**Kick-off: foldable camera quadcopter for a consumer brand**

A consumer brand wants a beginner's camera drone under its own label. It is a foldable quadcopter that senses obstacles around it, sold as a set with its remote. The buyers are families who want pictures from the air on a phone they already own. We build it under contract, 200,000 sets a year, and the brand's aim is 16 US dollars a set ex works.

What the set must do:

- Fly for 0.12 h on a 3.7 V supply, drawing 18 W in hover.
- Weigh 235 g, craft and remote together, batteries included.
- Measure no more than 330 mm either way over the turning blades. Folded, with nothing taken off, the craft goes into 230 x 160 x 75 mm.
- Fold by hand with at most 5 N at the end of an arm, yet stay open in flight.
- Show live pictures on the phone. The view moves from level to straight down, set from the remote.
- Sense obstacles ahead, behind and on both sides.
- Answer the remote at 50 m, on 2.4 GHz.
- Survive a 0.5 m fall onto its feet. The owner replaces a broken propeller with a small screwdriver.

The remote stays within 175 x 90 x 50 mm when packed. It holds a phone 70 to 78 mm wide, up to 8.5 mm thick and 250 g. It runs on AAA cells, and toy safety requires a tool to reach them. The flight battery must swap without a tool and charge from the Micro-USB lead that the brand packs.

Use is indoors and outdoors on calm, dry days, at 5 to 35 °C.

We are a toy moulding and assembly shop. The toolroom wants moulds that simply open and shut, with plain side pins at most. The line is hand work with electric screwdrivers, so nothing may need skilled fitting.

# The design

**Lift from a cheap motor**

Mass and hover power decide the rest, so I start with the blades. I put the craft at about 158 g, or 1.55 N. The 330 mm limit leaves room for four 135 mm propellers, with axes 160 mm apart across and 146 mm along. The discs then cover 295 x 281 mm and pass each other by 11 mm at the closest. Their area is 0.057 m², so the ideal hover power is 1.55 N x 3.4 m/s = 5.2 W. Propellers of half that diameter, straight on the motor shafts, would have a quarter of the area and need twice the ideal power. With only 18 W to spend, I take the large, slow blades.

Brushless motors would turn them directly, but each needs a three-phase controller, and the cost aim rules out four of those. A coreless brushed motor, 8.5 x 20 mm, needs one transistor. It gives 0.67 mN m per ampere above 0.2 A idle. I estimate 4.0 mN m and 5,100 rpm per rotor in hover, which would take about 6 A without gears. A 9-tooth pinion on a 54-tooth gear gives 6:1. At 90 per cent efficiency, 1.3 A then yields (1.3 - 0.2) x 0.67 x 6 x 0.9 = 4.0 mN m. The controller's 2 A limit allows 6.5 mN m. At full throttle on 3.7 V I expect 6,100 rpm, and (6,100/5,100)² = 1.4 times the craft's weight.

At 6.5 mN m the tooth force is 6.5/10.8 = 0.6 N, so I choose module 0.4 for an acetal gear on the motor's plastic pinion. Whether they can run dry isn't shown yet: at 6,100 rpm the teeth pass at 6.9 m/s, so their heat and wear have to be worked out. The gear is pressed on a knurled steel shaft. The shaft runs in two bought bronze bushes, 21.6 mm apart between centres. An acetal adapter on the upper knurl has flats that drive the propeller, so its single screw carries thrust only. The propellers are polypropylene, which bends when it strikes something.

**Folding round one-piece propellers**

A fixed frame 295 mm wide misses the 230 mm box, so the arms fold. Hinged blades would pack smaller, but they add eight blades and their pivots. Before paying for those I check the one-piece propeller. Each arm turns 110° about an upright hinge 39.5 mm from its rotor, front arms backward and rear arms forward. The pods end up side by side with 1.7 mm between them. With the front blades turned to 130° and the rear ones to 135°, the craft packs into about 205 x 145 mm. That fits, so the propellers stay in one piece. The price is that the owner must turn the blades by hand first, and only about a millimetre is left between them.

The arm's eye turns on a boss between two cheeks of the hull's shoulder. One screw from below draws the cheeks together on the boss, so the arm itself stays free. The ends of the shoulder's window are the stops. A separate steel click spring would mean four more parts to place. Instead a tapered leaf, 10 mm wide and 1.8 to 1.0 mm thick, is moulded into the bottom shell, and teeth on the eye drop into its notch. I estimate 140 mN m to release it, or 140/39.5 = 3.5 N at the rotor. The rotor's reaction on the arm is at most 6.5 mN m, so flight shouldn't fold it.

Each pod is open below, so motor socket, lower bush seat and lead channel come off one core. A cover closes the gears, and its cone is the landing foot.

**Hull, battery and eyes**

Two ABS shells meet at one level seam, with walls of 1.0 to 1.1 mm in the body and 1.2 mm in the shoulders. Four screws close them, with the four at the hinges. Snap hooks would save screws but bring undercuts, which our toolroom wants to avoid.

Hover takes 4 x 1.3 A for the motors and about 0.5 A for the electronics, 5.7 A in all. A 900 mAh cell with 80 per cent usable lasts 0.72/5.7 = 0.126 h. It sits in a welded cartridge with its protection and Micro-USB charging board, and slides in from the tail on three pairs of ramped lugs. A moulded tongue latches it, at an estimated 5 N.

Obstacle sensors in the hull's flanks would need windows and wiring in four places. One small head on the back carries four infrared emitters and one receiver on a single board. The beams are raised by their own 10° half angle, so the lowest ray runs level, about 1.5 mm above the blades.

The camera has to tilt from the remote. A 1.7 g servo lies inside the camera block with its shaft on the tilt axis, so there is no linkage. Even 8 g hung entirely at the lens, 17 mm out, would ask 1.3 mN m of a servo that stalls at 7. The ribbon and leads stand in loops that give them length to tilt.

Motor leads run inside the arm, past the hinge boss and through the shoulder to plugs on the flight board. The head's lead is long enough to plug in with the top shell lying beside the hull, and its 5.5 x 3.2 mm plug goes down through the neck's 7 mm hole.

**A remote that grips a phone**

The sticks stand 110 mm apart and take up the ends of the case, with two AAA cells in the middle under a door with two screws. A third cell would add 12 g, so a step-up regulator on the board makes up the voltage. The phone holder lies over the cells. A clamp fixed flat on the face would put the phone over the keys. Mine is a flap on the far edge that swings 150° to a stop, with a sliding jaw on it. Jaw and ledge open from 63.7 to 86.7 mm, and two springs pull with about 8 N on a 70 mm phone and 10.6 N on a 78 mm one. With the remote held level, the phone's weight keeps the flap down on its stop with at most 2.45 N x 38.7 mm = 95 N mm, or about 25 N where the flap bears, 3.8 mm from the pin. Ribs carry that into the far wall. The hinge bores are the reason for the few side pins in the moulds.

**Making and mending**

At 200,000 sets the case parts, arms, caps and keys are injection moulded in ABS, the gears and hub adapters in acetal and the propellers in polypropylene. The shafts are headed from wire, and the foam over the barometer is die cut. Three circuit boards are made to our own layout and come populated, with their leads fitted. The rest is bought. Motors, lamps, servo and video board come with leads and plugs, and the flight cell, charger and receptacle as one wired set, so nobody solders on our line. The motors are wired for either direction and told apart by the colour of their leads.

The arms are built first, with bushes, motor, gear and covers. Boards, camera and lamps go into the bottom shell, then the arms drop on their bosses. The top closes over them, and the hull and hinge screws go in from below. The remote is built face down, so keys and board lie in place by their own weight. Its two supply leads push on tabs of the cell contacts, which stand 6.4 mm out of the cell box, before the bottom closes it. There are 38 screws in the set. A worn motor or gear means a new arm, which plugs in.

**Where it stands against the brief**

- Volume: the moulded layout suits 200,000 a year, but mould cavities and line time are still to be planned for it. Cost: not costed. Parts, moulding and labour must be priced against the 16 US dollars before the moulds are ordered. Brushed motors, one-piece propellers and moulded springs serve it.
- Moulds: met, they open and shut, with plain side pins in two of them. No skilled fitting: met. Leads soldered by hand would miss it, so every lead comes fitted and plugs in or pushes on, at a higher purchase price.
- Mass: missed. I reckon 158 g and 106 g, 264 g against 235 g. The remote's two AAA cells and step-up regulator already save 12 g against three cells, but shorten its battery life. The craft's shells are the place to save. Hull, arms and head must shrink round hinges and rotors that stay put, since their walls are already thin, until the craft weighs 128 g; taking out 30 g isn't shown yet, has to be worked out part by part and may cost strength in a fall. That would make 234 g with only a gram to spare, so both must be weighed before the moulds are cut.
- Hover power: missed. 5.7 A x 3.7 V = 21 W against 18 W. The supply is 3.7 V as asked. At 128 g each motor takes 0.2 + 1.1 x 128/158 = 1.09 A, and (4 x 1.09 + 0.5) x 3.7 = 18 W. That is right on the limit, so the lighter craft's draw must be measured in hover.
- Flight time: 0.126 h on paper against 0.12 h, a thin margin, to be tested. The 128 g craft would draw 4.9 A and fly for 0.72/4.9 = 0.147 h, so the cut in mass widens it.
- Open size: met, 295 x 281 mm against 330. Folded: met, 205 x 145 x 65.5 mm in 230 x 160 x 75.
- Folding force: 3.5 N estimated, to be tested. Staying open in flight: an estimated 140 mN m against 6.5, to be tested with it.
- Camera: tilt met, 0 to 90° from two keys. The live picture goes by Wi-Fi, to be tested.
- Obstacles: four directions covered. Sensing distance to be tested, outdoors too: if sunlight blinds the upward-facing receiver, it needs a hood.
- Radio: a 31 mm quarter-wave wire at each end. The 50 m are to be tested.
- Fall of 0.5 m: to be tested, above all on one foot.
- Propeller change: met, one screw.
- Remote: met, 156 x 81 x 43 mm in 175 x 90 x 50. Phone: width met, 63.7 to 86.7 mm for 70 to 78, thickness met with 9.6 mm under the lower lip for 8.5. Grip to be tested.
- Batteries: both access rules and the Micro-USB charging are met, by two screws in the AAA door, a finger latch on the cartridge and the socket in its tail.
- Environment: dry use only. Flight at 5 °C is to be tested, because a cold cell gives less. Flight at 35 °C isn't shown: the heat of the motors in their ABS sockets and of the cell in its cartridge has to be worked out. The gears are unsealed and unlubricated, so dust will wear them, and the brushes wear too. Their life must be measured before release; if it is short, the gears need a self-lubricating grade and a sealed cover, and the motors longer-lived brushes.

The model that follows still has the heavier craft, which must change before its release.

design.py (build123d, millimetres) builds the pieces and their assembly, and ends with product, the parts list, where each made piece names the folder of its shop programs. Part 1 of 3:

FILE: design.py
"""Folding camera quadcopter with an obstacle head, and its remote. The nose points to -y; the craft's left is +x."""
from functools import cache
from math import acos, atan2, copysign, cos, degrees, dist, hypot, pi, radians, sin, sqrt, tan

from build123d import *


ADD, CUT = Mode.ADD, Mode.SUBTRACT
WALL, THIN, DRAFT, PIN_DRAFT, PLAY = 1.2, 1.0, 1.0, 0.6, 0.2

# Thread-forming screws: thread, pilot hole, clearance hole, well for the head, boss
FINE, FINE_PILOT, FINE_CLEAR, FINE_WELL, FINE_BOSS = 1.4, 1.1, 1.6, 3.0, 3.2
SCREW, PILOT, CLEAR, WELL, BOSS = 1.7, 1.35, 1.9, 3.6, 3.6
STOUT, STOUT_PILOT, STOUT_CLEAR, STOUT_WELL, STOUT_BOSS = 2.2, 1.75, 2.4, 4.7, 5.0

# Rotor pattern: name, side, end, hand (1 is A, clockwise), angle at which the blades stand
ROTOR_X, ROTOR_Y, ARM_LENGTH, ARM_ANGLE = 80, 73, 39.5, 30
FOLD, STOWED = 110, (130, 135)  # in the folded catches, with front and rear blades at these angles, all four propellers lie clear
HINGE_X, HINGE_Y = ROTOR_X - ARM_LENGTH * cos(radians(ARM_ANGLE)), ROTOR_Y - ARM_LENGTH * sin(radians(ARM_ANGLE))
CORNERS = [("front left", 1, -1, 1, 3), ("front right", -1, -1, -1, 96), ("rear right", -1, 1, 1, 42), ("rear left", 1, 1, -1, 70)]

# Hull: heights, and half of its plan at the seam, at the top of the bevel and at the belly
BELLY, CHINE, SEAM, BAND, BEVEL_TOP = 8, 17.5, 27, 30.5, 41
SEAM_PLAN = [(29.3, -54.5), (28.2, -31), (26.8, 0), (25.3, 28), (23.8, 46), (22.6, 55), (21.2, 60.5), (18.3, 63.8), (12, 65.4), (0, 66)]
DECK_PLAN = [(14.4, -54.2), (13.7, -31), (13.3, 0), (13, 28), (12.4, 44), (11.7, 51), (10.8, 55.5), (9.3, 58.6), (6, 60), (0, 60.5)]
BELLY_PLAN = [(21.5, -51), (20.7, -31), (19.7, 0), (19.1, 28), (18.7, 45), (18.4, 53), (17.8, 57.5), (15.8, 60.3), (10.4, 61.4), (0, 61.8)]
CROWN = list(zip(range(-68, 76, 11), (28, 35.7, 38.8, 39.7, 40, 40, 40, 39.9, 39.7, 39.4, 38.9, 37.6, 34.8, 30)))
CROWN_RADIUS = 120
BEAK_HALF, BEAK_TIP, BEAK_FOOT = 12.4, -63.5, 14.5
BEAK = [(-BEAK_HALF, BEAK_TIP, 1.5), (BEAK_HALF, BEAK_TIP, 1.5), (BEAK_HALF, -48), (-BEAK_HALF, -48)]
HULL_SCREWS = [(-9, -46), (9, -46), (-20.2, 28), (20.2, 28)]
HULL_SPIGOT, GUSSET, LOCATING_RIBS = 1.2, 9.6, [(-14, 27.4), (10, 26.3)]
VENT_LENGTH, VENT_WIDTH = 6, 1.2
VENTS = [(s * x, y) for s in (-1, 1) for x, rows in ((6.4, (-31, -23)), (9.6, (-27,)), (12.8, (-39, -31)), (16, (-35, -27))) for y in rows]
DIMPLES = [(s * x, y) for s in (-1, 1) for x, y in ((26, 44), (34.5, -46))]

# Shoulders, about the hinge: along the open arm, and across to the side to which it folds
SHOULDER = [(-28, -13), (3.5, -8.4, 2), (8.8, -4.3, 6), (8.8, 4.3, 6), (3.5, 8.4, 2), (-36, 10.6)]
SHOULDER_TOP, SHOULDER_EDGE, STOP_LAND = 30, 0.6, 6.6
PIVOT, PIVOT_SPLIT, SHOULDER_WEBS = 5.8, 21, (6, 2)
# Detent: a tapered leaf stands beside the arm's eye, and a tooth of the eye drops into its notch, open and folded.
# With its floor it gives 20 N/mm; at a friction of 0.3 it holds about 140 mN m, or 3.5 N at the rotor, and is strained 0.9 per cent.
LEAF_SPAN, LEAF_ROOT, LEAF_TIP, LEAF_FACE, LEAF_PAD = (-6.5, 3.5), 1.8, 1.0, 6.75, 0.8
CLICK_DEPTH, CLICK_ROUND, CLICK_SLOPE, CLICK_ANGLE = 0.65, 0.45, 52, 210

# Nose lamps: radius and y of the cowl's outline, and of the seat that traps the cover
LAMP_X, LAMP_BASE, LAMP_NOSE, LAMP_TIP, LAMP_FLANGE, LAMP_BACK = 22.7, 9.9, 9.0, -72, 10.4, -54
COWL = [(10.6, -56.8), (11.5, -55.2), (11.5, -51), (4.5, -27)]
BULKHEAD, LED, LAMP_WALL = -52.2, 3.0, 1.05

# Camera
TILT_Y, CAMERA_RADIUS, CAMERA_HALF, CAMERA_REACH, TILT = -59, 6.5, 9.5, 17, 90
TILT_Z = SEAM - CAMERA_RADIUS
STUB, STUB_END, LENS, IMAGER, RIBBON, LEAD_WAY = 4, 12.2, 7, 8.5, 7, 12
CHEEK = CAMERA_HALF + 0.8
# The tilt servo lies in the camera, with its shaft on the tilt axis; its horn is keyed in the left cheek's slot.
SERVO, SERVO_FACE, SPLINE, HORN = (15, 13, 6.2), 8.2, 2.8, 5.5
CAMERA_PEGS = (-6.8, -0.5)
VIDEO_Y, VIDEO_Z, VIDEO_SIZE, VIDEO_SCREWS = -27, 13.5, (20, 28, 0.8), [(7, -38), (-7, -16)]

# Arm and pod; the pod's sizes run from the rotor axis
ARM_FOOT, ARM_TOP, BEAM_HALF, EYE = CHINE + WALL + PLAY, SHOULDER_TOP - WALL - PLAY, 5.2, 6.6
ARM_SCREW, ARM_SCREW_SEAT, ARM_COVER = 13.5, 20.3, (6.8, 19.8)
POD_RADIUS, POD_RIM, POD_CONE, POD_LOBE = 13.5, 30, 32.5, [(-16.3, 8), (-19.5, 4.8)]
POD_RIBS, POD_RIB_PITCH, POD_RIB_TOP = 7, 36, 38
POD_SCREWS = [(-14.3, 5.9), (-14.3, -5.9)]
POST, POST_TOP, TOWER_TOP = 6.4, 43.5, 41.4
TOWER = [(3.4, -2.4, 2.5), (3.4, 2.4, 2.5), (-13, 6.6, 9), (-19.9, 4.4, 3), (-19.9, -4.4, 3), (-13, -6.6, 9)]
COVER_FLOOR, FOOT_ROOT, FOOT_TIP = 13, 15, 4.6

# Drive: 8520 coreless motor, one spur stage of 6:1, sintered bushes 2 x 4 x 3
MOTOR, MOTOR_LENGTH, MOTOR_SHAFT, MOTOR_STUB = 8.5, 20, 1.0, 4.4
MODULE, PINION_TEETH, GEAR_TEETH, SHIFT, BACKLASH = 0.4, 9, 54, 0.3, 0.08
CENTRES = MODULE * (PINION_TEETH + GEAR_TEETH) / 2
PINION_ROOT, PINION_TIP, PINION_FACE, PINION_Z = 1.42, 2.26, 3.6, 14.6
GEAR_ROOT, GEAR_TIP, GEAR_FACE, GEAR_Z, GEAR_HUB = 10.2, 11.02, 2.4, 15.0, 4.4
BUSH_BORE, BUSH, BUSH_LENGTH, END_PLAY = 2, 4, 3, 0.15
SHAFT, SHAFT_SEAT, SHAFT_TIP, SHAFT_HEAD, SHAFT_HEAD_HEIGHT, SHAFT_TOP, GRIP = BUSH_BORE - 0.04, 2.2, 1.8, 3.2, 0.7, 47.4, 0.04
SPIGOT, SPIGOT_FLATS, SPIGOT_TOP = 5.0, 3.8, 52.2

# Propeller: radius, leading edge (across, high), trailing edge (across, high), thickness
HUB, HUB_FOOT, HUB_TOP, HUB_WELL = 8, 47, 56, 4.8
BLADE = [(3.0, -2.2, 52.6, 2.2, 50.9, 1.9), (5, -4.2, 53.7, 4.4, 50.2, 1.6), (9, -5.7, 54.6, 7.7, 49.3, 1.4), (14, -6.6, 54.9, 10.8, 48.7, 1.3), (20, -7.2, 55, 12.2, 48.7, 1.2),
         (30, -7.3, 55, 11, 49.6, 1.1), (45, -6.8, 54.8, 8.3, 51, 1.0), (58, -5.9, 54.5, 6, 52.1, 0.9), (64, -5.4, 54.4, 5, 52.5, 0.9), (68, -5, 54.3, 4.3, 52.7, 0.9)]
PROPELLER, TIP_ROUND, BLADE_EDGE, CAMBER = 135, 3.5, 0.7, 0.05

# Battery bay and cartridge
BAY_FRONT, BAY_HALF, BAY_ROOF, BATTERY_TAIL = -4, 15.2, 20.7, 64.5
LID_TOP = BAY_ROOF - PLAY
LID_Z, TRAY_HALF, LUGS, LUG_LENGTH, LUG_RAMP = LID_TOP - 1.1, 13.8, (6, 27, 48), 9, (5, 1.5)
# The latch engages 1.0 and lets go at about 5 N on its tab.
LATCH_ROOT, LATCH_BARB, LATCH_END, LATCH_WIDTH, LATCH_THICK, BARB, LATCH_BEND, LATCH_STOP = 46, 62, 68.5, 12, 1.9, 1.2, 5.2, 1.8
LATCH_Z = LID_TOP - LATCH_THICK
CELL, CELL_Y, PORT_Z, PORT_WIDTH, USB_Z, USB_WIDTH = (25, 48, 8.5), 29.5, 14.4, 9.4, 13, 7.5
CONTACT_X, CONTACT_Y, CONTACT_Z, CONTACT_TIP, CONTACT_WIDTH, STRIP = 3, -7.5, 16.8, 2, 2.4, 0.5
HEADER, CHARGER, CHARGER_RIB = (12, 4.6), (23, 7.9, 0.8), 10.9

# Flight board, with its sockets: JST PH for the motors, 1.25 mm pitch for the rest
BOARD_SIZE, BOARD_Z = (36, 48, 0.8), 25.5
BOARD_TOP = BOARD_Z + BOARD_SIZE[2]
BOARD_SCREWS = [(x, y) for x in (-13, 13) for y in (-21, 21)]
MOTOR_SOCKET, PH_PITCH, PH_HEIGHT, SIGNAL_PITCH, SIGNAL_HEIGHT = (13.8, 14), 2.0, 6, 1.25, 4.7
LAMP_SOCKETS, VIDEO_SOCKET, HEAD_SOCKET, SERVO_SOCKET = [(-6.8, -20.4), (6.8, -20.4)], (0, -20.4), (10, 0), (14.6, 0)
BAROMETER, FOAM_PAD, AERIAL = (-14.2, 0), (6, 6, 3), (-1, 21.8)
AERIAL_WIRE, AERIAL_RISE, AERIAL_RUN = 0.8, 4.5, 27.5
BUTTON_Y, BUTTON, BUTTON_SEAT, BUTTON_TOP, PILOT_LAMP = 9, 9, 37.4, 40.3, (0, 17.3)
SWITCH, SWITCH_HEIGHT, PLUNGER, PLUNGER_HEIGHT, STROKE = 6, 3.5, 3.4, 2.5, 0.25
LAMP_SPACER = 6.5  # lifts each pilot lamp to its window
KEY_LIFT = 0.3  # free play over each key's flange, so that no key is held down

# Obstacle head, about its own middle
HEAD_Y, HEAD_SEAT, HEAD_FLOOR, HEAD_SEAM, HEAD_TOP, HEAD_LEAN = -16.5, 40.2, 52.5, 58.5, 63, 12
HEAD = [(-12.6, -15.3, 2), (12.6, -15.3, 2), (14.2, 0, 80), (12.6, 15.3, 2), (-12.6, 15.3, 2), (-14.2, 0, 80)]
NECK, EYE_RING, EYE_REACH, PIP = (18, 23), 7.6, (15.2, 16.2), 5
HEAD_SCREWS, HEAD_BOARD, HEAD_BOARD_Z, HEAD_LEAD = [(5.2, 7.2), (-5.2, -7.2)], (22, 25, 0.8), 54.6, (0, 2.2)
EMITTERS, EMITTER_LEG, LEAD_PITCH = [(9, 0), (10, 90), (9, 180), (10, 270)], 2.4, 2.54
SCREEN, SCREEN_BORE = 9.2, 7.4  # the collar that screens the receiver from the emitters beside it
# The eyes stand above the blades, and each beam is raised by its own half angle: its lowest ray runs level, 1.5 over the discs.
EMITTER_RISE, EMITTER_Z = 10, HEAD_SEAM - 0.6

# Remote, about its own middle: x runs along it, y away from the pilot
REMOTE_PLACE, REMOTE_TURN, REMOTE_WALL, REMOTE_SEAM, REMOTE_TOP = (135.2, 7.2), -86.5, 1.0, 13, 24
REMOTE = [(-76, -35.6, 5), (0, -39.3, 900), (76, -35.6, 5), (79, 0, 280), (76, 36.3, 6), (0, 40.3, 900), (-76, 36.3, 6), (-79, 0, 280)]
REMOTE_CEILING = REMOTE_TOP - REMOTE_WALL
STICKS, STICK_PIVOT, STICK_TOP, STICK_THROW, DOME, BEZEL, KNOB, LEVER = [(-55, 0), (55, 0)], 19, 43, 25, 14, 20, 10.4, 4
TILT_KEYS, LONG_KEYS, REMOTE_LAMP = [(23, -19.5), (33.5, -19.5)], [(-29.5, -18)], (-29.5, 18.8)
ROUND_KEYS = [(s * x, y) for s in (-1, 1) for x, y in ((23.5, -4), (27.5, 8.5))] + TILT_KEYS
ROUND_KEY, LONG_KEY, KEY_TOP = 8, (14, 7.5), 26
TRIGGER, TRIGGER_AT, TRIGGER_TURN, TRIGGER_PROUD = (22, 7.5), (58, 37.25), 3, 2.6
TRIGGER_AXIS, TRIGGER_PINS, TRIGGER_LEGS = 4, [(-2.25, -9), (2.25, -9)], [(-3.5, -11.5), (3.5, -11.5)]  # right-angle 6 x 6 switch
STICK_LEGS = [(x, y) for x in (-6.3, 6.3) for y in (-5, 5)]
# Phone holder: a flap swings up about the far edge, past centre, to a stop; the holder slides on it, and two springs draw its jaw toward the flap's ledge.
# Jaw and ledge are lipped and open from 63.7 to 86.7: they clamp a phone 65 to 85 wide with 6.5 to 13 N.
HOLDER_HALF, HOLDER_ENDS, HOLDER_BAND, HOLDER_TOP, HOLDER_GROOVE = 16.2, (-40.2, 27), (-16.5, 16.5), 28.2, (-35.6, -31.3)
HOLDER_PINS, HOLDER_TRAVEL, HOLDER_UNLATCH, JAW_Y, JAW_LIP, LEDGE_Y, LEDGE_LIP, LIP, LIP_HALF = [(0, -8), (0, 12)], 23, 3, -38.4, 12.9, 25.3, 14.4, 1.2, 8.5
FLAP_HALF, FLAP_NEAR, FLAP_TOP, FLAP_Y, FLAP_SWING, FLAP_PIN, FLAP_PIN_LENGTH, KNUCKLE = 11.3, -36.4, 27, 31, 150, 2, 12, 11.6
FLAP_Z, BARREL, FLAP_WINDOWS = (REMOTE_TOP + HOLDER_TOP) / 2, (HOLDER_TOP - REMOTE_TOP) / 2, range(-27, 16, 17)
SPRING, SPRING_WIRE, SPRING_X, SPRING_Z, SPRING_POSTS, SPRING_POST = 3, 0.4, 13.2, 25.55, (-30, 20), 1.6
SPRING_RIB, SPRING_RIB_Z = (1.1, 4), SPRING_Z + SPRING_WIRE / 2 + 0.15  # braces each post of the holder as far as the spring's eye
RADIO_BOARD, RADIO_BOARD_Z, RADIO_NOTCH, RADIO_CORNER = (138, 60, 1.0), 11.5, (18.8, 24.5), (45, -4)
RADIO_BOARD_TOP, RADIO_BOARD_Y = RADIO_BOARD_Z + RADIO_BOARD[2], 2.5
REMOTE_SCREWS = [(x, y) for x in (-42, 42) for y in (-22, 24)]
BOARD_SPIGOT = 3.7  # on each boss of the top; they locate the board
REMOTE_RESTS = [(s * x, y) for s in (-1, 1) for x, y in ((66, -4), (66, 24), (22, 2.5), (22, -25), (40, 0))]
BOX_HALF, BOX_ENDS, BOX_ROOF, DOOR_HALF, DOOR_SCREWS = 11.1, (-27, 21), 12.6, 12.7, [(0, -31), (0, 26)]  # two AAA cells
AAA, AAA_LENGTH, AAA_PITCH, AAA_Z, PLATE, STUD = 10.3, 44.3, 11, 7.2, 0.5, 0.5
SUPPLY_PADS, REMOTE_AERIAL = [(-21.5, -21), (29, -25.6)], (62.5, 20.5)


# Sketches and features that the pieces share

def rect(width, length, x=0, y=0, r=0):
    return [(x + a * width / 2, y + b * length / 2, r) for a, b in ((-1, -1), (1, -1), (1, 1), (-1, 1))]


def between(x0, x1, y0, y1, r=0):
    return rect(abs(x1 - x0), abs(y1 - y0), (x0 + x1) / 2, (y0 + y1) / 2, r)


def polar(radius, angle, x=0, y=0):
    return x + radius * cos(radians(angle)), y + radius * sin(radians(angle))


def turned(points, angle, x=0, y=0, hand=1):
    """Points turned about the origin and moved; hand -1 mirrors them first."""
    c, s = cos(radians(angle)), sin(radians(angle))
    return [(x + p[0] * c - hand * p[1] * s, y + p[0] * s + hand * p[1] * c, *p[2:]) for p in points][::hand]


def neighbours(points):
    return zip(points[-1:] + points[:-1], points, points[1:] + points[:1])


def inset(points, by):
    """An anticlockwise outline of (x, y) or (x, y, corner radius), moved inward."""
    moved = []
    for a, b, c in neighbours(points):
        u, v = (Vector(b[:2]) - Vector(a[:2])).normalized(), (Vector(c[:2]) - Vector(b[:2])).normalized()
        shift = Vector(-u.Y - v.Y, u.X + v.X) * (by / (1 + u.dot(v)))
        radius = max(b[2] - by * (1 if u.cross(v).Z > 0 else -1), 0.2) if len(b) > 2 and b[2] else 0
        moved.append((b[0] + shift.X, b[1] + shift.Y, radius))
    return moved


def outline(points, z=0, by=0):
    """The face inside an outline with rounded corners, at height z."""
    corners = []
    for a, b, c in neighbours(inset(points, by)):
        at = Vector(b[0], b[1], z)
        u, v = (Vector(a[0], a[1], z) - at).normalized(), (Vector(c[0], c[1], z) - at).normalized()
        half = acos(u.dot(v)) / 2
        corners.append([at + u * (b[2] / tan(half)), at + (u + v).normalized() * (b[2] / sin(half) - b[2]), at + v * (b[2] / tan(half))] if b[2] else [at])
    edges = []
    for corner, following in zip(corners, corners[1:] + corners[:1]):
        edges += [Edge.make_three_point_arc(*corner)] if len(corner) > 1 else []
        edges.append(Edge.make_line(corner[-1], following[0]))
    return Face(Wire(edges))


def lean(height, draft=DRAFT):
    return abs(height) * tan(radians(draft))


def pad(points, z0, z1, mode=ADD, draft=DRAFT, by=0):
    """An outline extruded from z0 to z1; it narrows toward z1 by the draft."""
    if draft:
        loft([outline(points, z0, by), outline(points, z1, by + lean(z1 - z0, draft))], ruled=True, mode=mode)
    else:
        extrude(outline(points, z0, by), z1 - z0, dir=(0, 0, 1), mode=mode)


def stack(points, levels, mode=ADD):
    """An outline lofted through levels of (height, inset)."""
    loft([outline(points, z, by) for z, by in levels], ruled=True, mode=mode)


def post(spots, diameter, z0, z1, mode=ADD, draft=PIN_DRAFT):
    """Round bosses or holes from z0 to z1; they have the diameter at z1 and widen toward z0 by the draft."""
    radii = [diameter / 2 + lean(z1 - z0, draft), diameter / 2][::1 if z1 > z0 else -1]
    with Locations(*[(x, y, (z0 + z1) / 2) for x, y in spots]):
        if draft:
            Cone(*radii, abs(z1 - z0), mode=mode)
        else:
            Cylinder(diameter / 2, abs(z1 - z0), mode=mode)


def hole(spots, diameter, z0, z1):
    post(spots, diameter, z0, z1, CUT, 0)


def pilot(spots, diameter, mouth, floor):
    """Cored holes for thread-forming screws; they have the diameter at the mouth."""
    post(spots, diameter - 2 * lean(floor - mouth, PIN_DRAFT), mouth, floor, CUT)


def spun(profile, mode=ADD, plane=Plane.XY):
    """A profile of (radius, height) revolved about the plane's normal."""
    section = Face(Wire.make_polygon([plane.from_local_coords((r, 0, z)) for r, z in profile]))
    revolve(section, Axis(plane.origin, plane.z_dir), mode=mode)


def facing(origin, angle):
    """A plane whose normal points level, at that angle from +x."""
    return Plane(origin, x_dir=(*polar(1, angle + 90), 0), z_dir=(*polar(1, angle), 0))


def side_profile(points, x0, x1, mode=ADD):
    """An outline of (y, z) or (y, z, corner radius) extruded across, from x0 to x1."""
    extrude(Plane.YZ.offset(x0) * outline(points), x1 - x0, dir=(1, 0, 0), mode=mode)


def cross_pin(y, z, diameter, x0, x1, mode=ADD):
    """A round pin or hole along x."""
    with Locations(((x0 + x1) / 2, y, z)):
        Cylinder(diameter / 2, abs(x1 - x0), rotation=(0, 90, 0), mode=mode)


def teeth(count, shift, root, tip):
    """An involute spur gear's outline, pressure angle 20, with a tooth on +x."""
    pitch, pressure = MODULE * count / 2, radians(20)
    base = pitch * cos(pressure)
    involute = lambda r: sqrt(max(r / base, 1) ** 2 - 1) - acos(min(base / r, 1))
    half = lambda r: degrees((MODULE * (pi / 2 + 2 * shift * tan(pressure)) - BACKLASH / 2) / (2 * pitch) + involute(pitch) - involute(r))
    start, edges = max(base, root), []
    radii = (start, (start + tip) / 2, tip)
    for k in range(count):
        at, step = k * 360 / count, 360 / count
        rise, fall = [polar(r, at - half(r)) for r in radii], [polar(r, at + half(r)) for r in radii[::-1]]
        gap = [polar(root, at + half(root)), polar(root, at + step / 2), polar(root, at + step - half(root))]
        edges += [Edge.make_three_point_arc(*arc) for arc in (rise, (rise[-1], polar(tip, at), fall[0]), fall, gap)]
        if root < base:
            edges += [Edge.make_line(fall[-1], gap[0]), Edge.make_line(gap[-1], polar(base, at + step - half(base)))]
    return Face(Wire(edges))


ORIGIN = [(0, 0)]


# The hull. Its two shells are cut from one skin: way 1 is the top, -1 the bottom.

def heading(corner):
    return degrees(atan2(corner[2] * sin(radians(ARM_ANGLE)), corner[1] * cos(radians(ARM_ANGLE))))


def at_hinge(points, corner):
    return turned(points, heading(corner), corner[1] * HINGE_X, corner[2] * HINGE_Y, corner[3])


HINGES = [at_hinge(ORIGIN, c)[0] for c in CORNERS]
LEAF_FOOT, LEAF_TOP = CHINE + WALL, ARM_TOP - 0.1
LEAF_FRONT = LEAF_FACE - lean(LEAF_TOP - LEAF_FOOT, PIN_DRAFT)
LEAF_SECTIONS = [(LEAF_FOOT, between(LEAF_FRONT, LEAF_FRONT + LEAF_ROOT, *LEAF_SPAN)), (LEAF_TOP, between(LEAF_FACE, LEAF_FACE + LEAF_TIP, LEAF_SPAN[0] + 0.1, LEAF_SPAN[1] - 0.1))]
CLICK_APEX, CLICK_RUN = LEAF_FACE + CLICK_DEPTH + CLICK_ROUND * (1 / cos(radians(CLICK_SLOPE)) - 1), tan(radians(CLICK_SLOPE))
TOOTH = [(CLICK_APEX - 1.2 * CLICK_RUN, -1.2), (CLICK_APEX, 0, CLICK_ROUND), (CLICK_APEX - 1.2 * CLICK_RUN, 1.2)]
NOTCH_SIDE = [(CLICK_APEX - 1.2 * CLICK_RUN, -1.22), (CLICK_APEX - 0.5 * CLICK_RUN, -0.52), (LEAF_FACE + 2, -0.52)]
LEAF_NOTCH = turned(NOTCH_SIDE + [(x, -y) for x, y in NOTCH_SIDE[::-1]], CLICK_ANGLE)
ARM_WINDOW = [(2, -BEAM_HALF), (STOP_LAND, -BEAM_HALF), (STOP_LAND, -9), (14, -9), (14, 14), *turned([(20, BEAM_HALF), (2, BEAM_HALF)], FOLD)]


def hull_plan(half, z, by):
    whole = lambda points: points + [(-x, y) for x, y in points[-2::-1]]
    run = [0.0]
    for a, b in zip(whole(SEAM_PLAN), whole(SEAM_PLAN)[1:]):
        run.append(run[-1] + dist(a, b))
    points = [Vector(x, y, z) for x, y, _ in inset(whole(half), by)]
    return Face(Wire([Edge.make_spline(points, parameters=run), Edge.make_line(points[-1], points[0])]))


def crown_sections(by, half=34):
    drop, sections = CROWN_RADIUS - sqrt(CROWN_RADIUS ** 2 - half ** 2), []
    for k, (y, z) in enumerate(CROWN):
        a, b = CROWN[max(k - 1, 0)], CROWN[min(k + 1, len(CROWN) - 1)]
        z -= by * hypot(1, (b[1] - a[1]) / (b[0] - a[0]))
        left, right = (-half, y, z - drop), (half, y, z - drop)
        sections.append(Face(Wire([Edge.make_three_point_arc(left, (0, y, z), right), *Wire.make_polygon([right, (half, y, 10), (-half, y, 10), left], close=False).edges()])))
    return sections


def lamp_axis(side):
    return Plane((side * LAMP_X, 0, SEAM), x_dir=(0, 0, -1), z_dir=(0, 1, 0))


def battery_bay(grown=0, mode=CUT):
    pad(between(-BAY_HALF, BAY_HALF, BAY_FRONT, 80), BAY_ROOF + grown, BELLY - 1, mode, -PIN_DRAFT, -grown)


def camera_pocket(mode=CUT):
    pad(between(-CHEEK, CHEEK, -70, TILT_Y + CAMERA_RADIUS + PLAY), SEAM + 1, BELLY - 1, mode, -PIN_DRAFT, lean(SEAM + 1 - TILT_Z, PIN_DRAFT))  # the camera's round back runs clear of the rear wall


@cache
def hull_skin(way, by=0):
    """One half of the hull with its shoulders and lamp cowls; with by, the room inside it. The body's wall is thinner than theirs."""
    start, body, deck = SEAM - way * bool(by), by * THIN / WALL, by * (1 + THIN / WALL) / 2
    with BuildPart() as skin:
        if way > 0:
            loft([hull_plan(SEAM_PLAN, start, body), hull_plan(SEAM_PLAN, BAND - body / 2, body + 0.1), hull_plan(DECK_PLAN, BEVEL_TOP - body / 2, body)], ruled=True)
            pad(BEAK, start, BEVEL_TOP, by=by)
            loft(crown_sections(deck), mode=Mode.INTERSECT)
        else:
            loft([hull_plan(SEAM_PLAN, start, body), hull_plan(SEAM_PLAN, CHINE - 1 + deck / 3, deck + 0.4), hull_plan(BELLY_PLAN, BELLY + deck, body * 0.7)], ruled=True)
            if not by:
                pad(BEAK, start, BEAK_FOOT)
        face = (SHOULDER_TOP if way > 0 else CHINE) - way * by
        edge = [(face, by + lean(face - start))] if by else [(face - way * SHOULDER_EDGE, lean(face - start)), (face, SHOULDER_EDGE + lean(face - start))]
        for corner in CORNERS:
            stack(at_hinge(SHOULDER, corner), [(start, by), *edge])
        cowl = [(r - by, y) for r, y in COWL[bool(by):]]
        for side in (-1, 1):
            spun([(0, cowl[0][1]), *cowl, (0, cowl[-1][1])], plane=lamp_axis(side))
        split(bisect_by=Plane.XY.offset(start), keep=Keep.TOP if way > 0 else Keep.BOTTOM)
        if by:
            for side in (-1, 1):  # the bulkheads behind the lamp covers
                pad(between(side * (BEAK_HALF - WALL - 0.3), side * (LAMP_X + COWL[1][0] + 0.2), -66, BULKHEAD), SEAM + way * 20, SEAM - way * 2, CUT, by=WALL - by - lean(20))
            if way < 0:
                pad(between(-BEAK_HALF, BEAK_HALF, -66, TILT_Y + CAMERA_RADIUS + by + 0.3), BELLY, SEAM + 2, CUT)
                battery_bay(by)
    return skin.part


def arm_windows(way, mode=CUT):
    """Where the arms leave the shoulders; the two ends of each window are the arm's stops."""
    for corner in CORNERS:
        pad(at_hinge(ARM_WINDOW, corner), SHOULDER_TOP - WALL if way > 0 else CHINE + WALL, SEAM - way, mode, -PIN_DRAFT)


def lamp_seats(mode=CUT):
    groove, bore = LAMP_FLANGE + 0.1, LAMP_BASE + 0.1
    for side in (-1, 1):
        spun([(0, BULKHEAD + 1), (LED / 2 + 0.05, BULKHEAD + 1), (LED / 2 + 0.05, LAMP_BACK + 0.55), (groove, LAMP_BACK + 0.1), (groove, LAMP_BACK - WALL - 0.1),
              (bore, LAMP_BACK - WALL - 0.15), (bore, -62), (0, -62)], mode, lamp_axis(side))


FINGERS = [(rect(1.6, STUB - 0.1, side * (CHEEK + 1), TILT_Y), TILT_Z + rise) for side, rise in ((-1, STUB / 2 + PLAY), (1, HORN + 0.05))]  # they hold the camera's stub and the servo's horn down


def make_top_shell():
    with BuildPart() as room:
        add(hull_skin(1, WALL))
        post([(0, BUTTON_Y)], BUTTON + 4, BEVEL_TOP, BUTTON_SEAT, CUT)
        post(turned(HEAD_SCREWS, 0, 0, HEAD_Y), WELL + 1, BEVEL_TOP, BUTTON_SEAT + 0.6, CUT)
        post(HULL_SCREWS, BOSS, BEVEL_TOP, SEAM, CUT)
        for x, y in HULL_SCREWS:  # gussets
            for size in ((GUSSET, WALL + 0.1), (WALL + 0.1, GUSSET)):
                pad(rect(*size, x, y), BEVEL_TOP, SEAM + 0.5, CUT, PIN_DRAFT)
        for corner in CORNERS:  # webs tie each shoulder into the bevel: one beside a lamp cowl, two at the rear
            for across in SHOULDER_WEBS[:1 if corner[2] < 0 else 2]:
                pad(at_hinge(rect(17, WALL + 0.1, -20.5, across), corner), BEVEL_TOP, SEAM, CUT, PIN_DRAFT)
        for x, y in HULL_SCREWS[2:]:  # the side wall is thicker where the rear gussets meet it
            pad(rect(4, 14, x + copysign(GUSSET / 2, x), y), BEVEL_TOP, SEAM, CUT, PIN_DRAFT)
        for finger, _ in FINGERS:
            pad(finger, BEVEL_TOP, SEAM, CUT, PIN_DRAFT, -lean(BEVEL_TOP - SEAM, PIN_DRAFT))
    with BuildPart() as shell:
        add(hull_skin(1))
        pad(rect(NECK[0] + 0.6, NECK[1] + 0.6, 0, HEAD_Y, 3), HEAD_SEAT - 1.6, HEAD_SEAT, draft=3)
        add(room.part, mode=CUT)
        arm_windows(1)
        lamp_seats()
        post(HULL_SCREWS, BOSS - 0.1, SEAM, SEAM - HULL_SPIGOT)
        post(HINGES, PIVOT - 0.1, SHOULDER_TOP - WALL / 2, PIVOT_SPLIT)
        for finger, foot in FINGERS:
            pad(finger, SEAM, foot, draft=PIN_DRAFT)
        pilot(HULL_SCREWS, PILOT, SEAM - HULL_SPIGOT, SEAM + 5)
        pilot(HINGES, PILOT, PIVOT_SPLIT, SHOULDER_TOP - 2)
        hole([(0, BUTTON_Y)], BUTTON + 2 * PLAY, BUTTON_SEAT, BEVEL_TOP)
        with Locations((0, BUTTON_Y, BUTTON_TOP - 0.25)):
            Torus(BUTTON / 2 + 1.2, 0.45, mode=CUT)
        hole([PILOT_LAMP], 2.2, BUTTON_SEAT, BEVEL_TOP)
        hole(turned(HEAD_SCREWS, 0, 0, HEAD_Y), CLEAR, BUTTON_SEAT, BEVEL_TOP)
        hole([(0, HEAD_Y + HEAD_LEAD[1])], 7, BUTTON_SEAT, BEVEL_TOP)
        post(DIMPLES, 2.2, SHOULDER_TOP + 0.1, SHOULDER_TOP - 0.25, CUT, 20)
    return shell.part


def lug_line(y, rise=0):
    """The top of a lug, which the cartridge's rim runs on; a ramp toward the mouth lifts a rim that comes in low."""
    top, end = LID_Z - PLAY + rise, y + LUG_LENGTH / 2
    return [(end - LUG_LENGTH, top), (end, top), (end + LUG_RAMP[0], top - LUG_RAMP[1])]


def lug_windows(mode=CUT):
    for side in (-1, 1):
        for y in LUGS:
            (front, top), knee, (rear, low) = lug_line(y)
            window = [(front - 0.3, top), knee, (rear, low), (rear + 0.3, low), (rear + 0.3, BAY_ROOF + WALL + 0.5), (front - 0.3, BAY_ROOF + WALL + 0.5)]
            side_profile(window, side * (TRAY_HALF + 0.1), side * (BAY_HALF + 0.04), mode)


def contact_window(mode=CUT):
    pad(between(-PORT_WIDTH / 2, PORT_WIDTH / 2, BAY_FRONT - 3, CONTACT_TIP + 1), PORT_Z + 0.4, BAY_ROOF + WALL + 0.5, mode, -DRAFT)


def camera_slots(mode=CUT):
    """The slots for the camera's stub and the servo's horn, and the way for ribbon and leads."""
    r = STUB / 2 + 0.1
    for side in (-1, 1):
        x = side * (CHEEK - 0.6)
        mouth = Wire.make_polygon([(x, TILT_Y + r, TILT_Z), (x, TILT_Y + r + 0.15, SEAM + 1), (x, TILT_Y - r - 0.15, SEAM + 1), (x, TILT_Y - r, TILT_Z)], close=False)
        seat = Edge.make_three_point_arc((x, TILT_Y - r, TILT_Z), (x, TILT_Y, TILT_Z - r), (x, TILT_Y + r, TILT_Z))
        extrude(Face(Wire([*mouth.edges(), seat])), BEAK_HALF - CHEEK + 0.75, dir=(side, 0, 0), mode=mode)
    pad(rect(LEAD_WAY, 4, 0, TILT_Y + CAMERA_RADIUS + 1), TILT_Z - 1.5, SEAM + 1, mode, -DRAFT)


HULL_SEAT, HINGE_SEAT = SEAM - HULL_SPIGOT - WALL, PIVOT_SPLIT - WALL


def make_bottom_shell():
    with BuildPart() as room:
        add(hull_skin(-1, WALL))
        post(HULL_SCREWS, WELL + 2.2, BELLY, SEAM, CUT)
        for x, y in HULL_SCREWS[2:]:
            pad(rect(12, WALL + 0.1, x, y), BELLY, BAY_ROOF, CUT, PIN_DRAFT)
        post(BOARD_SCREWS, FINE_BOSS, BELLY, BOARD_Z, CUT)
        # A pocket round the battery header guides it and takes the plugging force.
        x, y, root = HEADER[0] / 2 + 0.02, CONTACT_Y - HEADER[1] / 2 - 0.02, WALL + 2 * lean(BAY_ROOF - BELLY, PIN_DRAFT)
        pocket = [(-x - root, y - root), (x + root, y - root), (x + root, BAY_FRONT - 0.3), (x, BAY_FRONT - 0.3), (x, y), (-x, y), (-x, BAY_FRONT - 0.3), (-x - root, BAY_FRONT - 0.3)]
        pad(pocket, BELLY, BAY_ROOF, CUT, PIN_DRAFT)
        post(VIDEO_SCREWS, FINE_BOSS, BELLY, VIDEO_Z, CUT)
        post([(-x, y) for x, y in VIDEO_SCREWS], 2, BELLY, VIDEO_Z, CUT)
        for side in (-1, 1):
            for y, half in LOCATING_RIBS:
                pad(rect(5, WALL + 0.3, side * (half - 0.6), y), BELLY, SEAM, CUT, PIN_DRAFT)
    with BuildPart() as shell:
        add(hull_skin(-1))
        add(room.part, mode=CUT)
        battery_bay()
        camera_pocket()
        camera_slots()
        arm_windows(-1)
        lamp_seats()
        post(HINGES, PIVOT, CHINE + WALL / 2, PIVOT_SPLIT)
        for corner in CORNERS:
            loft([outline(at_hinge(turned(section, CLICK_ANGLE), corner), z) for z, section in LEAF_SECTIONS], ruled=True)
            pad(at_hinge(LEAF_NOTCH, corner), LEAF_TOP, ARM_TOP - WALL - 0.5, CUT, 0)
            pad(at_hinge(turned(between(LEAF_FRONT - 2.5, LEAF_FRONT + LEAF_ROOT + 2.5, *LEAF_SPAN, 1.5), CLICK_ANGLE), corner), CHINE, CHINE - LEAF_PAD, draft=30)  # stiffens the floor under the leaf
        for side in (-1, 1):
            for y, half in LOCATING_RIBS:
                pad(rect(1.4, 1.1, side * (half - THIN - 0.9), y), SEAM, SEAM + 1.5, draft=3)
            for y in LUGS:
                side_profile(lug_line(y, -WALL) + lug_line(y)[::-1], side * (TRAY_HALF + PLAY), side * (BAY_HALF + 0.5))
            key = LUGS[-1] + LUG_LENGTH / 2  # a rib at the mouth stops the rim of a cartridge that is upside down
            pad(between(side * (TRAY_HALF + PLAY + 0.05), side * (BAY_HALF + 0.7), key - 1.4, key - 0.1), LID_Z - PLAY - THIN / 2, BELLY + 0.1, draft=PIN_DRAFT)
        lug_windows()
        contact_window()
        pad(between(-11, 11, 5, 54, 3), BAY_ROOF - 0.1, BAY_ROOF + 2, CUT, 0)  # lightens the bay's roof and airs the cartridge
        pad(between(-3.5, 3.5, LATCH_BARB - 3.4, LATCH_BARB + 0.1), BAY_ROOF - 1, BAY_ROOF + 2, CUT, 0)
        post(HULL_SCREWS, WELL, BELLY - 1, HULL_SEAT, CUT)
        post(HULL_SCREWS, BOSS + PLAY, SEAM, SEAM - HULL_SPIGOT, CUT, 3)
        hole(HULL_SCREWS, CLEAR, HULL_SEAT, SEAM)
        post(HINGES, WELL, CHINE - 1, HINGE_SEAT, CUT)
        hole(HINGES, CLEAR, HINGE_SEAT, PIVOT_SPLIT)
        pilot(BOARD_SCREWS, FINE_PILOT, BOARD_Z, BOARD_Z - 3.7)
        pilot(VIDEO_SCREWS, FINE_PILOT, VIDEO_Z, VIDEO_Z - 4)
        pad(rect(LENS + 3.4, LENS + 3.4, 0, VIDEO_Y, 1), BELLY, BELLY - 0.5, draft=15)  # the bezel of the downward lens
        hole([(0, VIDEO_Y)], LENS + 0.6, BELLY - 1, BELLY + WALL)
        with BuildSketch(Plane.XY.offset(BELLY)):
            with Locations(*VENTS):
                SlotOverall(VENT_LENGTH, VENT_WIDTH, rotation=90)
        extrude(amount=WALL, mode=CUT)
    return shell.part


def make_lamp_cover():
    """Smoked, clear ABS. Its axis is z; the flange stands on z = 0."""
    length = LAMP_BACK - LAMP_TIP
    with BuildPart() as cover:
        spun([(LAMP_BASE - LAMP_WALL + 0.05, 0), (LAMP_FLANGE, 0), (LAMP_FLANGE, WALL), (LAMP_BASE, WALL), (LAMP_NOSE, length - 0.5), (LAMP_NOSE - 0.5, length), (LAMP_NOSE - 1.4, length),
              (LAMP_NOSE - 2.2, length - 0.8), (0, length - 0.8), (0, length - 0.8 - LAMP_WALL), (LAMP_NOSE - LAMP_WALL + 0.1, length - 0.8 - LAMP_WALL)])
        with Locations((0, 0, length - 0.9)):
            Torus(4.6, 0.5)
            Torus(2.4, 0.5)
    return cover.part


def make_power_button():
    """It is pressed on the switch's plunger, and the top shell closes over it."""
    with BuildPart() as button:
        r, flange, seat = BUTTON / 2, BUTTON_SEAT - KEY_LIFT, BOARD_TOP + SWITCH_HEIGHT + PLUNGER_HEIGHT
        spun([(0, BUTTON_TOP), (r - 0.4, BUTTON_TOP), (r, BUTTON_TOP - 0.4), (r, flange), (r + 1, flange), (r + 1, flange - 1), (r - 0.9, flange - 1),
              (r - 0.9, BUTTON_TOP - 1.4), (0, BUTTON_TOP - 1.4)])
        post(ORIGIN, PLUNGER + 1.7, BUTTON_TOP - 1, seat - 1.8)
        bore = (PLUNGER - GRIP) / 2
        spun([(0, seat - 1.8), (bore + 0.25, seat - 1.8), (bore, seat - 1.5), (bore, seat), (1.3, seat), (1.2, BUTTON_TOP - 1.4), (0, BUTTON_TOP - 1.4)], CUT)
        with Locations((0, 0, BUTTON_TOP + 0.2)):
            Torus(3, 0.45, mode=CUT)
            Torus(1.4, 0.45, mode=CUT)
    return button.part


# Camera

def camera_side():
    """The housing seen along its stubs: the lens looks to -y."""
    r = CAMERA_RADIUS
    return [(-r, -CAMERA_REACH, 2), (r, -CAMERA_REACH, 2), (r, r, r - 0.05), (-r, r, r - 0.05)]


def camera_openings(down, mode=CUT):
    spun([(0, CAMERA_REACH - 2), (LENS / 2 + 0.1, CAMERA_REACH - 2), (LENS / 2 + 0.1, CAMERA_REACH - 0.5), (LENS / 2 + 1.1, CAMERA_REACH + 0.5), (0, CAMERA_REACH + 0.5)], mode, facing((0, 0, 0), -90))
    pad(between(-down * 2.4, down * 0.8, CAMERA_RADIUS - 2.1, CAMERA_RADIUS + 0.9), -1, LEAD_WAY / 2 - 0.2, mode)


def camera_shell(down):
    """What both halves share. The seam is z = 0, and the camera's underside lies toward that sign of x."""
    side, back = SERVO[2] / 2 + 0.05, -CAMERA_REACH + 7.3
    with BuildPart() as half:
        stack(camera_side(), [(0, 0), (CAMERA_HALF - 0.6, 0.12), (CAMERA_HALF, 0.7)])
        with BuildPart(mode=CUT):
            pad(camera_side(), 0, CAMERA_HALF - WALL, by=THIN + 0.1, draft=0.8)
            for y in CAMERA_PEGS:  # the servo lies on these two bosses, under two ribs
                pad(between(down * (side - 0.08), down * CAMERA_RADIUS, y - 1.5, y + 1.5), CAMERA_HALF, 0, CUT, PIN_DRAFT)
            for way, y in ((-down, back), (-down, 0), (down, back)):  # the front ribs also back the module
                pad(between(way * side, way * CAMERA_RADIUS, y - 0.55, y + 0.55), CAMERA_HALF, RIBBON / 2 + PLAY, CUT, PIN_DRAFT)
            pad(rect(1.1, 6, 0, -CAMERA_REACH + 3.6), CAMERA_HALF, IMAGER / 2 + 0.05, CUT, PIN_DRAFT)
            pad(between(-0.48, 0.48, -CAMERA_REACH, -CAMERA_REACH + 3.15), IMAGER / 2 + 0.1, LENS / 2 + 0.05, CUT, PIN_DRAFT)
        post(ORIGIN, STUB + 2.4, CAMERA_HALF, CHEEK - PLAY, draft=10)
        camera_openings(down)
    return half.part


PEG_X, PEG = (SERVO[2] / 2 + CAMERA_RADIUS) / 2, 1.0


def make_camera_half():
    """The right half, with the stub that turns in the cheek."""
    with BuildPart() as half:
        add(camera_shell(-1))
        post(ORIGIN, STUB, CAMERA_HALF, STUB_END, draft=0)
        hole(ORIGIN, 1.8, CAMERA_HALF - WALL, STUB_END - THIN)
        pad(rect(4, 1.1, 0, -5), CAMERA_HALF - WALL, SERVO[0] - SERVO_FACE + 0.05)  # backs the servo
        post([(-PEG_X, y) for y in CAMERA_PEGS], PEG + 0.1, 0, -2, draft=0)
    return half.part


def make_camera_drive_half():
    """The left half, through which the servo's shaft passes."""
    with BuildPart() as half:
        add(camera_shell(1))
        hole(ORIGIN, SPLINE + 0.4, CAMERA_HALF - WALL, CHEEK)
        hole([(PEG_X, y) for y in CAMERA_PEGS], PEG + 0.2, 0, 2.6)
    return half.part


def make_servo():
    """The origin is on the tilt axis."""
    with BuildPart() as servo:
        pad(between(SERVO_FACE - SERVO[0], SERVO_FACE, SERVO[2] / 2 - SERVO[1], SERVO[2] / 2), -SERVO[2] / 2, SERVO[2] / 2, draft=0)
        cross_pin(0, 0, SPLINE + 0.06, SERVO_FACE - 5, SERVO_FACE, CUT)
        cross_pin(0, 0, SPLINE + 1.3, SERVO_FACE - 2.55, SERVO_FACE - 1.45, CUT)
    return servo.part


def make_servo_shaft():
    with BuildPart() as shaft:
        cross_pin(0, 0, SPLINE, SERVO_FACE - 4.9, STUB_END - 0.5)
        cross_pin(0, 0, SPLINE + 1.2, SERVO_FACE - 2.5, SERVO_FACE - 1.5)
    return shaft.part


def make_servo_horn():
    """Sold with the servo; it is pushed on the splined shaft."""
    r = STUB / 2 + 0.1
    with BuildPart() as horn:
        side_profile([(-r, -r, r - 0.01), (r, -r, r - 0.01), (r, HORN, 1), (-r, HORN, 1)], CHEEK - 0.1, STUB_END)
        cross_pin(0, 0, SPLINE - GRIP, CHEEK - 0.1, STUB_END - 0.5, CUT)
    return horn.part


def make_camera_module():
    """The lens looks to -y; the origin is on the tilt axis."""
    back = -CAMERA_REACH + 6.7
    with BuildPart() as module:
        pad(between(-IMAGER / 2, IMAGER / 2, back - 3.5, back), -IMAGER / 2, IMAGER / 2, draft=0)
        spun([(0, -back), (LENS / 2, -back), (LENS / 2, CAMERA_REACH - 0.5), (2.2, CAMERA_REACH - 0.5), (1.6, CAMERA_REACH - 1.1), (0, CAMERA_REACH - 0.8)], plane=facing((0, 0, 0), -90))
    return module.part


def make_video_board():
    with BuildPart() as board:
        pad(rect(*VIDEO_SIZE[:2], r=1), 0, VIDEO_SIZE[2], draft=0)
        pad(rect(12, 13, 0, 0, 0.5), VIDEO_SIZE[2], VIDEO_SIZE[2] + 2, draft=0)
        pad(rect(RIBBON + 1, 3, 0, -11.5), VIDEO_SIZE[2], VIDEO_SIZE[2] + 2, draft=0)
        pad(rect(IMAGER, IMAGER), 0, -3, draft=0)
        post(ORIGIN, LENS, -3, BELLY - VIDEO_Z + 0.2, draft=0)
        hole(ORIGIN, 3, BELLY - VIDEO_Z, BELLY - VIDEO_Z + 0.6)
        hole(turned(VIDEO_SCREWS, 0, 0, -VIDEO_Y), FINE_CLEAR, 0, VIDEO_SIZE[2])
    return board.part


# Arms. The origin is on the hinge, at floor level, and +x runs out to the rotor.

ROTOR, MOTOR_SPOT = [(ARM_LENGTH, 0)], [(ARM_LENGTH - CENTRES, 0)]
MOTOR_TOP = ARM_FOOT + MOTOR_LENGTH
EYE_WINDOW = [(-EYE - 3, -8.6), (-5.8, -8.6), (-2, -3), (0, 0), (4.6, 3), (4.6, EYE + 2), (-EYE - 3, EYE + 2)]


def pod_outline(z, by, x=0):
    """The round gear case, drawn out on tangents to the lobe that holds the motor."""
    (a, b), (c, d) = POD_LOBE
    tangent, r = degrees(atan2(b, a) - acos(POD_RADIUS / hypot(a, b))), POD_RADIUS - by
    ends = [polar(POD_RADIUS, tangent), polar(POD_RADIUS, -tangent)]
    lobe = [p[:2] for p in inset([ends[0], (a, b), (c, d), (c, -d), (a, -b), ends[1]], by)[1:-1]]
    points = [(x + u, v, z) for u, v in (polar(r, tangent), *lobe, polar(r, -tangent))]
    return Face(Wire([*Wire.make_polygon(points, close=False).edges(), Edge.make_three_point_arc(points[-1], (x + r, 0, z), points[0])]))


def arm_room(by):
    """What is hollow under the arm, by that much inside its skin."""
    ceiling = ARM_TOP - by * WALL / THIN
    with BuildPart() as room:
        loft([pod_outline(ARM_FOOT, by, ARM_LENGTH), pod_outline(POD_RIM - by, by + lean(POD_RIM - ARM_FOOT), ARM_LENGTH)], ruled=True)
        spun([(0, POD_RIM - by), (POD_RADIUS - by - 1.4, POD_RIM - by), (POST / 2, POD_CONE - by - 0.1), (0, POD_CONE - by - 0.1)], plane=Plane((ARM_LENGTH, 0, 0)))
        post(ORIGIN, 2 * (EYE - by), ARM_FOOT, ceiling, draft=DRAFT)
        pad(between(0, ARM_LENGTH - 17.5, by - BEAM_HALF, BEAM_HALF - by), ARM_FOOT, ceiling)
    return room.part


def motor_room(by=0, mode=CUT):
    """The motor's socket, the way for its leads, and the pocket that thins the tower."""
    post(MOTOR_SPOT, MOTOR + 0.06 + 2 * by, ARM_FOOT, MOTOR_TOP + by, mode)
    post(MOTOR_SPOT, MOTOR - 2 + 2 * by, MOTOR_TOP, TOWER_TOP - THIN + by, mode)
    pad(between(ARM_LENGTH - 18.6, ARM_LENGTH - CENTRES, -2.4, 2.4, 1.2), ARM_FOOT, TOWER_TOP - THIN + by, mode, PIN_DRAFT, -by)
    pad(rect(3.8, 5.8, ARM_LENGTH - 5.2, 0, 1.2), ARM_FOOT, TOWER_TOP - THIN + by, mode, PIN_DRAFT, -by)

@cache
def make_arm_a():
    height = ARM_TOP - ARM_FOOT
    with BuildPart() as room:
        add(arm_room(THIN))
        pad(turned([(0, -3.3), (0, 3.3), (-14, 5.9), (-14, -5.9)], 0, ARM_LENGTH), POD_CONE, ARM_FOOT, CUT, PIN_DRAFT)
        post(ROTOR, POST + 0.4, POD_CONE, ARM_FOOT, CUT)
        pad(between(ARM_LENGTH - 18.1, ARM_LENGTH - 12.7, -13, 13), POD_CONE, ARM_FOOT, CUT, PIN_DRAFT)
        post([(ARM_SCREW, 0)], FINE_BOSS, ARM_TOP, ARM_SCREW_SEAT + 1, CUT)
        pad(between(PIVOT / 2, ARM_SCREW, -0.65, 0.65), ARM_TOP, ARM_SCREW_SEAT + 1.2, CUT, PIN_DRAFT)  # ties the hinge sleeve into the beam
    with BuildPart() as arm:
        post(ORIGIN, 2 * EYE, ARM_FOOT, ARM_TOP, draft=DRAFT)
        stack(between(0, ARM_LENGTH - 15, -BEAM_HALF, BEAM_HALF), [(ARM_FOOT, 0), (ARM_TOP - 0.8, lean(height)), (ARM_TOP, 0.8 + lean(height))])
        rim = lean(POD_RIM - ARM_FOOT)
        loft([pod_outline(ARM_FOOT, 0, ARM_LENGTH), pod_outline(POD_RIM - 0.5, rim, ARM_LENGTH), pod_outline(POD_RIM, rim + 0.5, ARM_LENGTH)], ruled=True)
        spun([(0, POD_RIM), (POD_RADIUS - 1.4, POD_RIM), (POST / 2 + 0.6, POD_CONE), (POST / 2, POST_TOP - 0.3), (POST / 2 - 0.3, POST_TOP), (0, POST_TOP)], plane=Plane((ARM_LENGTH, 0, 0)))
        stack(turned(TOWER, 0, ARM_LENGTH), [(ARM_TOP - 0.5, 0), (TOWER_TOP - 0.7, 0.2), (TOWER_TOP, 0.9)])
        with BuildPart(mode=Mode.PRIVATE) as rib:
            pad(between(2, POD_RADIUS - 1, -0.65, 0.65), POD_RIM - 0.2, POD_RIB_TOP)
            spun([(0, POD_RIM - 1), (POD_RADIUS - 1.1, POD_RIM - 1), (POD_RADIUS - 1.1, POD_RIM + 0.4), (POST / 2, POD_RIB_TOP - 0.2), (0, POD_RIB_TOP - 0.2)], Mode.INTERSECT)
        with Locations(*[Location((ARM_LENGTH, 0, 0), (k - POD_RIBS // 2) * POD_RIB_PITCH) for k in range(POD_RIBS)]):
            add(rib.part)
        post(turned(POD_SCREWS, 0, ARM_LENGTH), FINE_WELL - 0.1, ARM_FOOT, ARM_FOOT - 1)
        add(room.part, mode=CUT)
        pad(EYE_WINDOW, ARM_FOOT, ARM_TOP - WALL, CUT)
        post(ORIGIN, PIVOT + 0.3 + 2 * THIN, ARM_TOP - WALL, ARM_FOOT)
        motor_room()
        post([polar(MOTOR / 2 + 0.5 - GRIP, angle, *MOTOR_SPOT[0]) for angle in (0, 120, 240)], 1, ARM_FOOT + 0.4, MOTOR_TOP, draft=0)  # crush ribs that grip the motor
        post(ORIGIN, PIVOT + 0.2, ARM_FOOT, ARM_TOP, CUT)
        seat = (BUSH - GRIP) / 2
        spun([(0, ARM_FOOT), (seat + 0.3, ARM_FOOT), (seat, ARM_FOOT + 0.3), (seat, ARM_FOOT + BUSH_LENGTH), (1.6, ARM_FOOT + BUSH_LENGTH), (1.45, POD_RIM), (1.6, POST_TOP - BUSH_LENGTH),
              (seat, POST_TOP - BUSH_LENGTH), (seat, POST_TOP - 0.3), (seat + 0.3, POST_TOP), (0, POST_TOP)], CUT, Plane((ARM_LENGTH, 0, 0)))
        for angle in (CLICK_ANGLE, CLICK_ANGLE - FOLD):
            pad(turned(TOOTH, angle), ARM_TOP - WALL, ARM_TOP, draft=0)
        pilot(turned(POD_SCREWS, 0, ARM_LENGTH), FINE_PILOT, ARM_FOOT - 1, ARM_FOOT + 5)
        pilot([(ARM_SCREW, 0)], FINE_PILOT, ARM_SCREW_SEAT + 1, ARM_TOP - WALL)
    return arm.part


def make_arm_b():
    with BuildPart() as arm:
        add(make_arm_a())
        mirror(about=Plane.XZ, mode=Mode.REPLACE)
    return arm.part


def make_arm_cover():
    with BuildPart() as cover:
        half = BEAM_HALF - THIN - 0.12
        pad(between(*ARM_COVER, -half, half, 0.6), ARM_FOOT, ARM_FOOT + 1, draft=3)
        post([(ARM_SCREW, 0)], FINE_WELL + 2, ARM_FOOT + 1, ARM_SCREW_SEAT + 1)
        post([(ARM_SCREW, 0)], FINE_WELL, ARM_FOOT, ARM_SCREW_SEAT, CUT)
        hole([(ARM_SCREW, 0)], FINE_CLEAR, ARM_FOOT, ARM_TOP)
    return cover.part


POD_SEAT = ARM_FOOT - 1 - WALL


def gear_cover_body(by=0):
    """The tray under the gears and its pointed foot; with by, the room inside."""
    side = lean(ARM_FOOT - COVER_FLOOR, 1.5)
    with BuildPart() as body:
        loft([pod_outline(ARM_FOOT, by), pod_outline(COVER_FLOOR + 0.8 + by / 2, by + side), pod_outline(COVER_FLOOR + by, by + side + 0.8 - by / 2)], ruled=True)
        tip, root = FOOT_TIP / 2 - by, FOOT_ROOT / 2 - by
        spun([(0, by * 1.5), (tip - 0.6, by * 1.5), (tip + by / 2, 0.8 + by * 1.5), (root - 2.4, COVER_FLOOR - 3 + by / 2), (root, COVER_FLOOR + by), (0, COVER_FLOOR + by)])
    return body.part


def make_gear_cover():
    with BuildPart() as cover:
        add(gear_cover_body())
        for angle in (60, 180, 300):
            foot = turned(between(1.5, 2.5, -0.5, 0.5), angle)
            loft([outline(foot, 3), outline(turned(between(3, 11, -0.7, 0.7), angle), COVER_FLOOR + 0.2)], ruled=True)
        with BuildPart(mode=CUT):
            add(gear_cover_body(THIN))
            post(POD_SCREWS, FINE_WELL + 2.2, COVER_FLOOR, ARM_FOOT, CUT)
            for side in (-1, 1):
                pad(between(-22, POD_SCREWS[0][0], side * (POD_SCREWS[0][1] - 2.2), side * 12), COVER_FLOOR, ARM_FOOT, CUT, PIN_DRAFT)
        pad(between(POD_LOBE[1][0] + 0.6, -CENTRES - PINION_TIP - 0.6, -0.65, 0.65), COVER_FLOOR + THIN / 2, ARM_FOOT - 0.1, draft=PIN_DRAFT)  # holds the motor up
        post(POD_SCREWS, FINE_WELL, COVER_FLOOR - 1, POD_SEAT, CUT)
        post(POD_SCREWS, FINE_WELL + 0.05, ARM_FOOT, ARM_FOOT - 1, CUT, 3)
        hole(POD_SCREWS, FINE_CLEAR, POD_SEAT, ARM_FOOT)
    return cover.part


# Rotor drive: each piece stands about its own axis; the motor, hub adapter and propeller are at their height above the floor

def make_motor_can():
    with BuildPart() as can:
        r = MOTOR / 2
        spun([(0.52, ARM_FOOT), (r - 0.3, ARM_FOOT), (r, ARM_FOOT + 0.3), (r, MOTOR_TOP - 0.3), (r - 0.3, MOTOR_TOP), (0, MOTOR_TOP), (0, MOTOR_TOP - 2), (0.52, MOTOR_TOP - 2),
              (0.52, MOTOR_TOP - 3), (r - 0.5, MOTOR_TOP - 3), (r - 0.5, ARM_FOOT + 2), (0.52, ARM_FOOT + 2)])
        for y in (-0.6, 0.6):  # solder tags
            pad(rect(1, 0.8, 1.5, y), MOTOR_TOP, MOTOR_TOP + 1.1, draft=0)
    return can.part


def make_motor_rotor():
    with BuildPart() as rotor:
        post(ORIGIN, MOTOR_SHAFT, ARM_FOOT - MOTOR_STUB, MOTOR_TOP - 2.1, draft=0)
        post(ORIGIN, MOTOR - 1.4, ARM_FOOT + 2.1, MOTOR_TOP - 3.1, draft=0)
    return rotor.part


def make_pinion():
    """The motor is sold with it on its shaft."""
    with BuildPart() as pinion:
        extrude(teeth(PINION_TEETH, SHIFT, PINION_ROOT, PINION_TIP), PINION_FACE, dir=(0, 0, 1))
        hole(ORIGIN, MOTOR_SHAFT, 0, PINION_FACE)
    return pinion.part


GEAR_HEIGHT, GEAR_WEB = ARM_FOOT - END_PLAY - GEAR_Z, 1.0


def make_main_gear():
    with BuildPart() as gear:
        extrude(teeth(GEAR_TEETH, -SHIFT, GEAR_ROOT, GEAR_TIP), GEAR_FACE, dir=(0, 0, 1))
        recess = (GEAR_FACE - GEAR_WEB) / 2
        post(ORIGIN, 2 * (GEAR_ROOT - 1.2), 0, recess, CUT, 5)
        post(ORIGIN, 2 * (GEAR_ROOT - 1.2), GEAR_FACE, GEAR_FACE - recess, CUT, 5)
        post(ORIGIN, GEAR_HUB, 0, GEAR_HEIGHT, draft=0)
        with PolarLocations(5.7, 4):
            Cylinder(1.8, 2 * GEAR_HEIGHT, mode=CUT)
        bore = (SHAFT_SEAT - GRIP) / 2
        spun([(0, 0), (bore + 0.3, 0), (bore, 0.3), (bore, GEAR_HEIGHT), (0, GEAR_HEIGHT)], CUT)
    return gear.part


SHAFT_LENGTH = SHAFT_TOP - GEAR_Z
SHAFT_PROFILE = [(0, -SHAFT_HEAD_HEIGHT), (SHAFT_HEAD / 2 - 0.2, -SHAFT_HEAD_HEIGHT), (SHAFT_HEAD / 2, 0.2 - SHAFT_HEAD_HEIGHT), (SHAFT_HEAD / 2, 0), (SHAFT_SEAT / 2 + 0.2, 0), (SHAFT_SEAT / 2, 0.2),
                 (SHAFT_SEAT / 2, GEAR_HEIGHT - 0.4), (SHAFT / 2, GEAR_HEIGHT - 0.1), (SHAFT / 2, POST_TOP - GEAR_Z), (SHAFT_TIP / 2, POST_TOP - GEAR_Z + 0.3),
                 (SHAFT_TIP / 2, SHAFT_LENGTH - 0.3), (SHAFT_TIP / 2 - 0.1, SHAFT_LENGTH), (0, SHAFT_LENGTH)]


def make_rotor_shaft():
    """Knurled at both ends, for the gear and the hub adapter. Stepped, so that the gear slips over the journal and the knurled tip through the bushes."""
    with BuildPart() as shaft:
        spun(SHAFT_PROFILE)
    return shaft.part
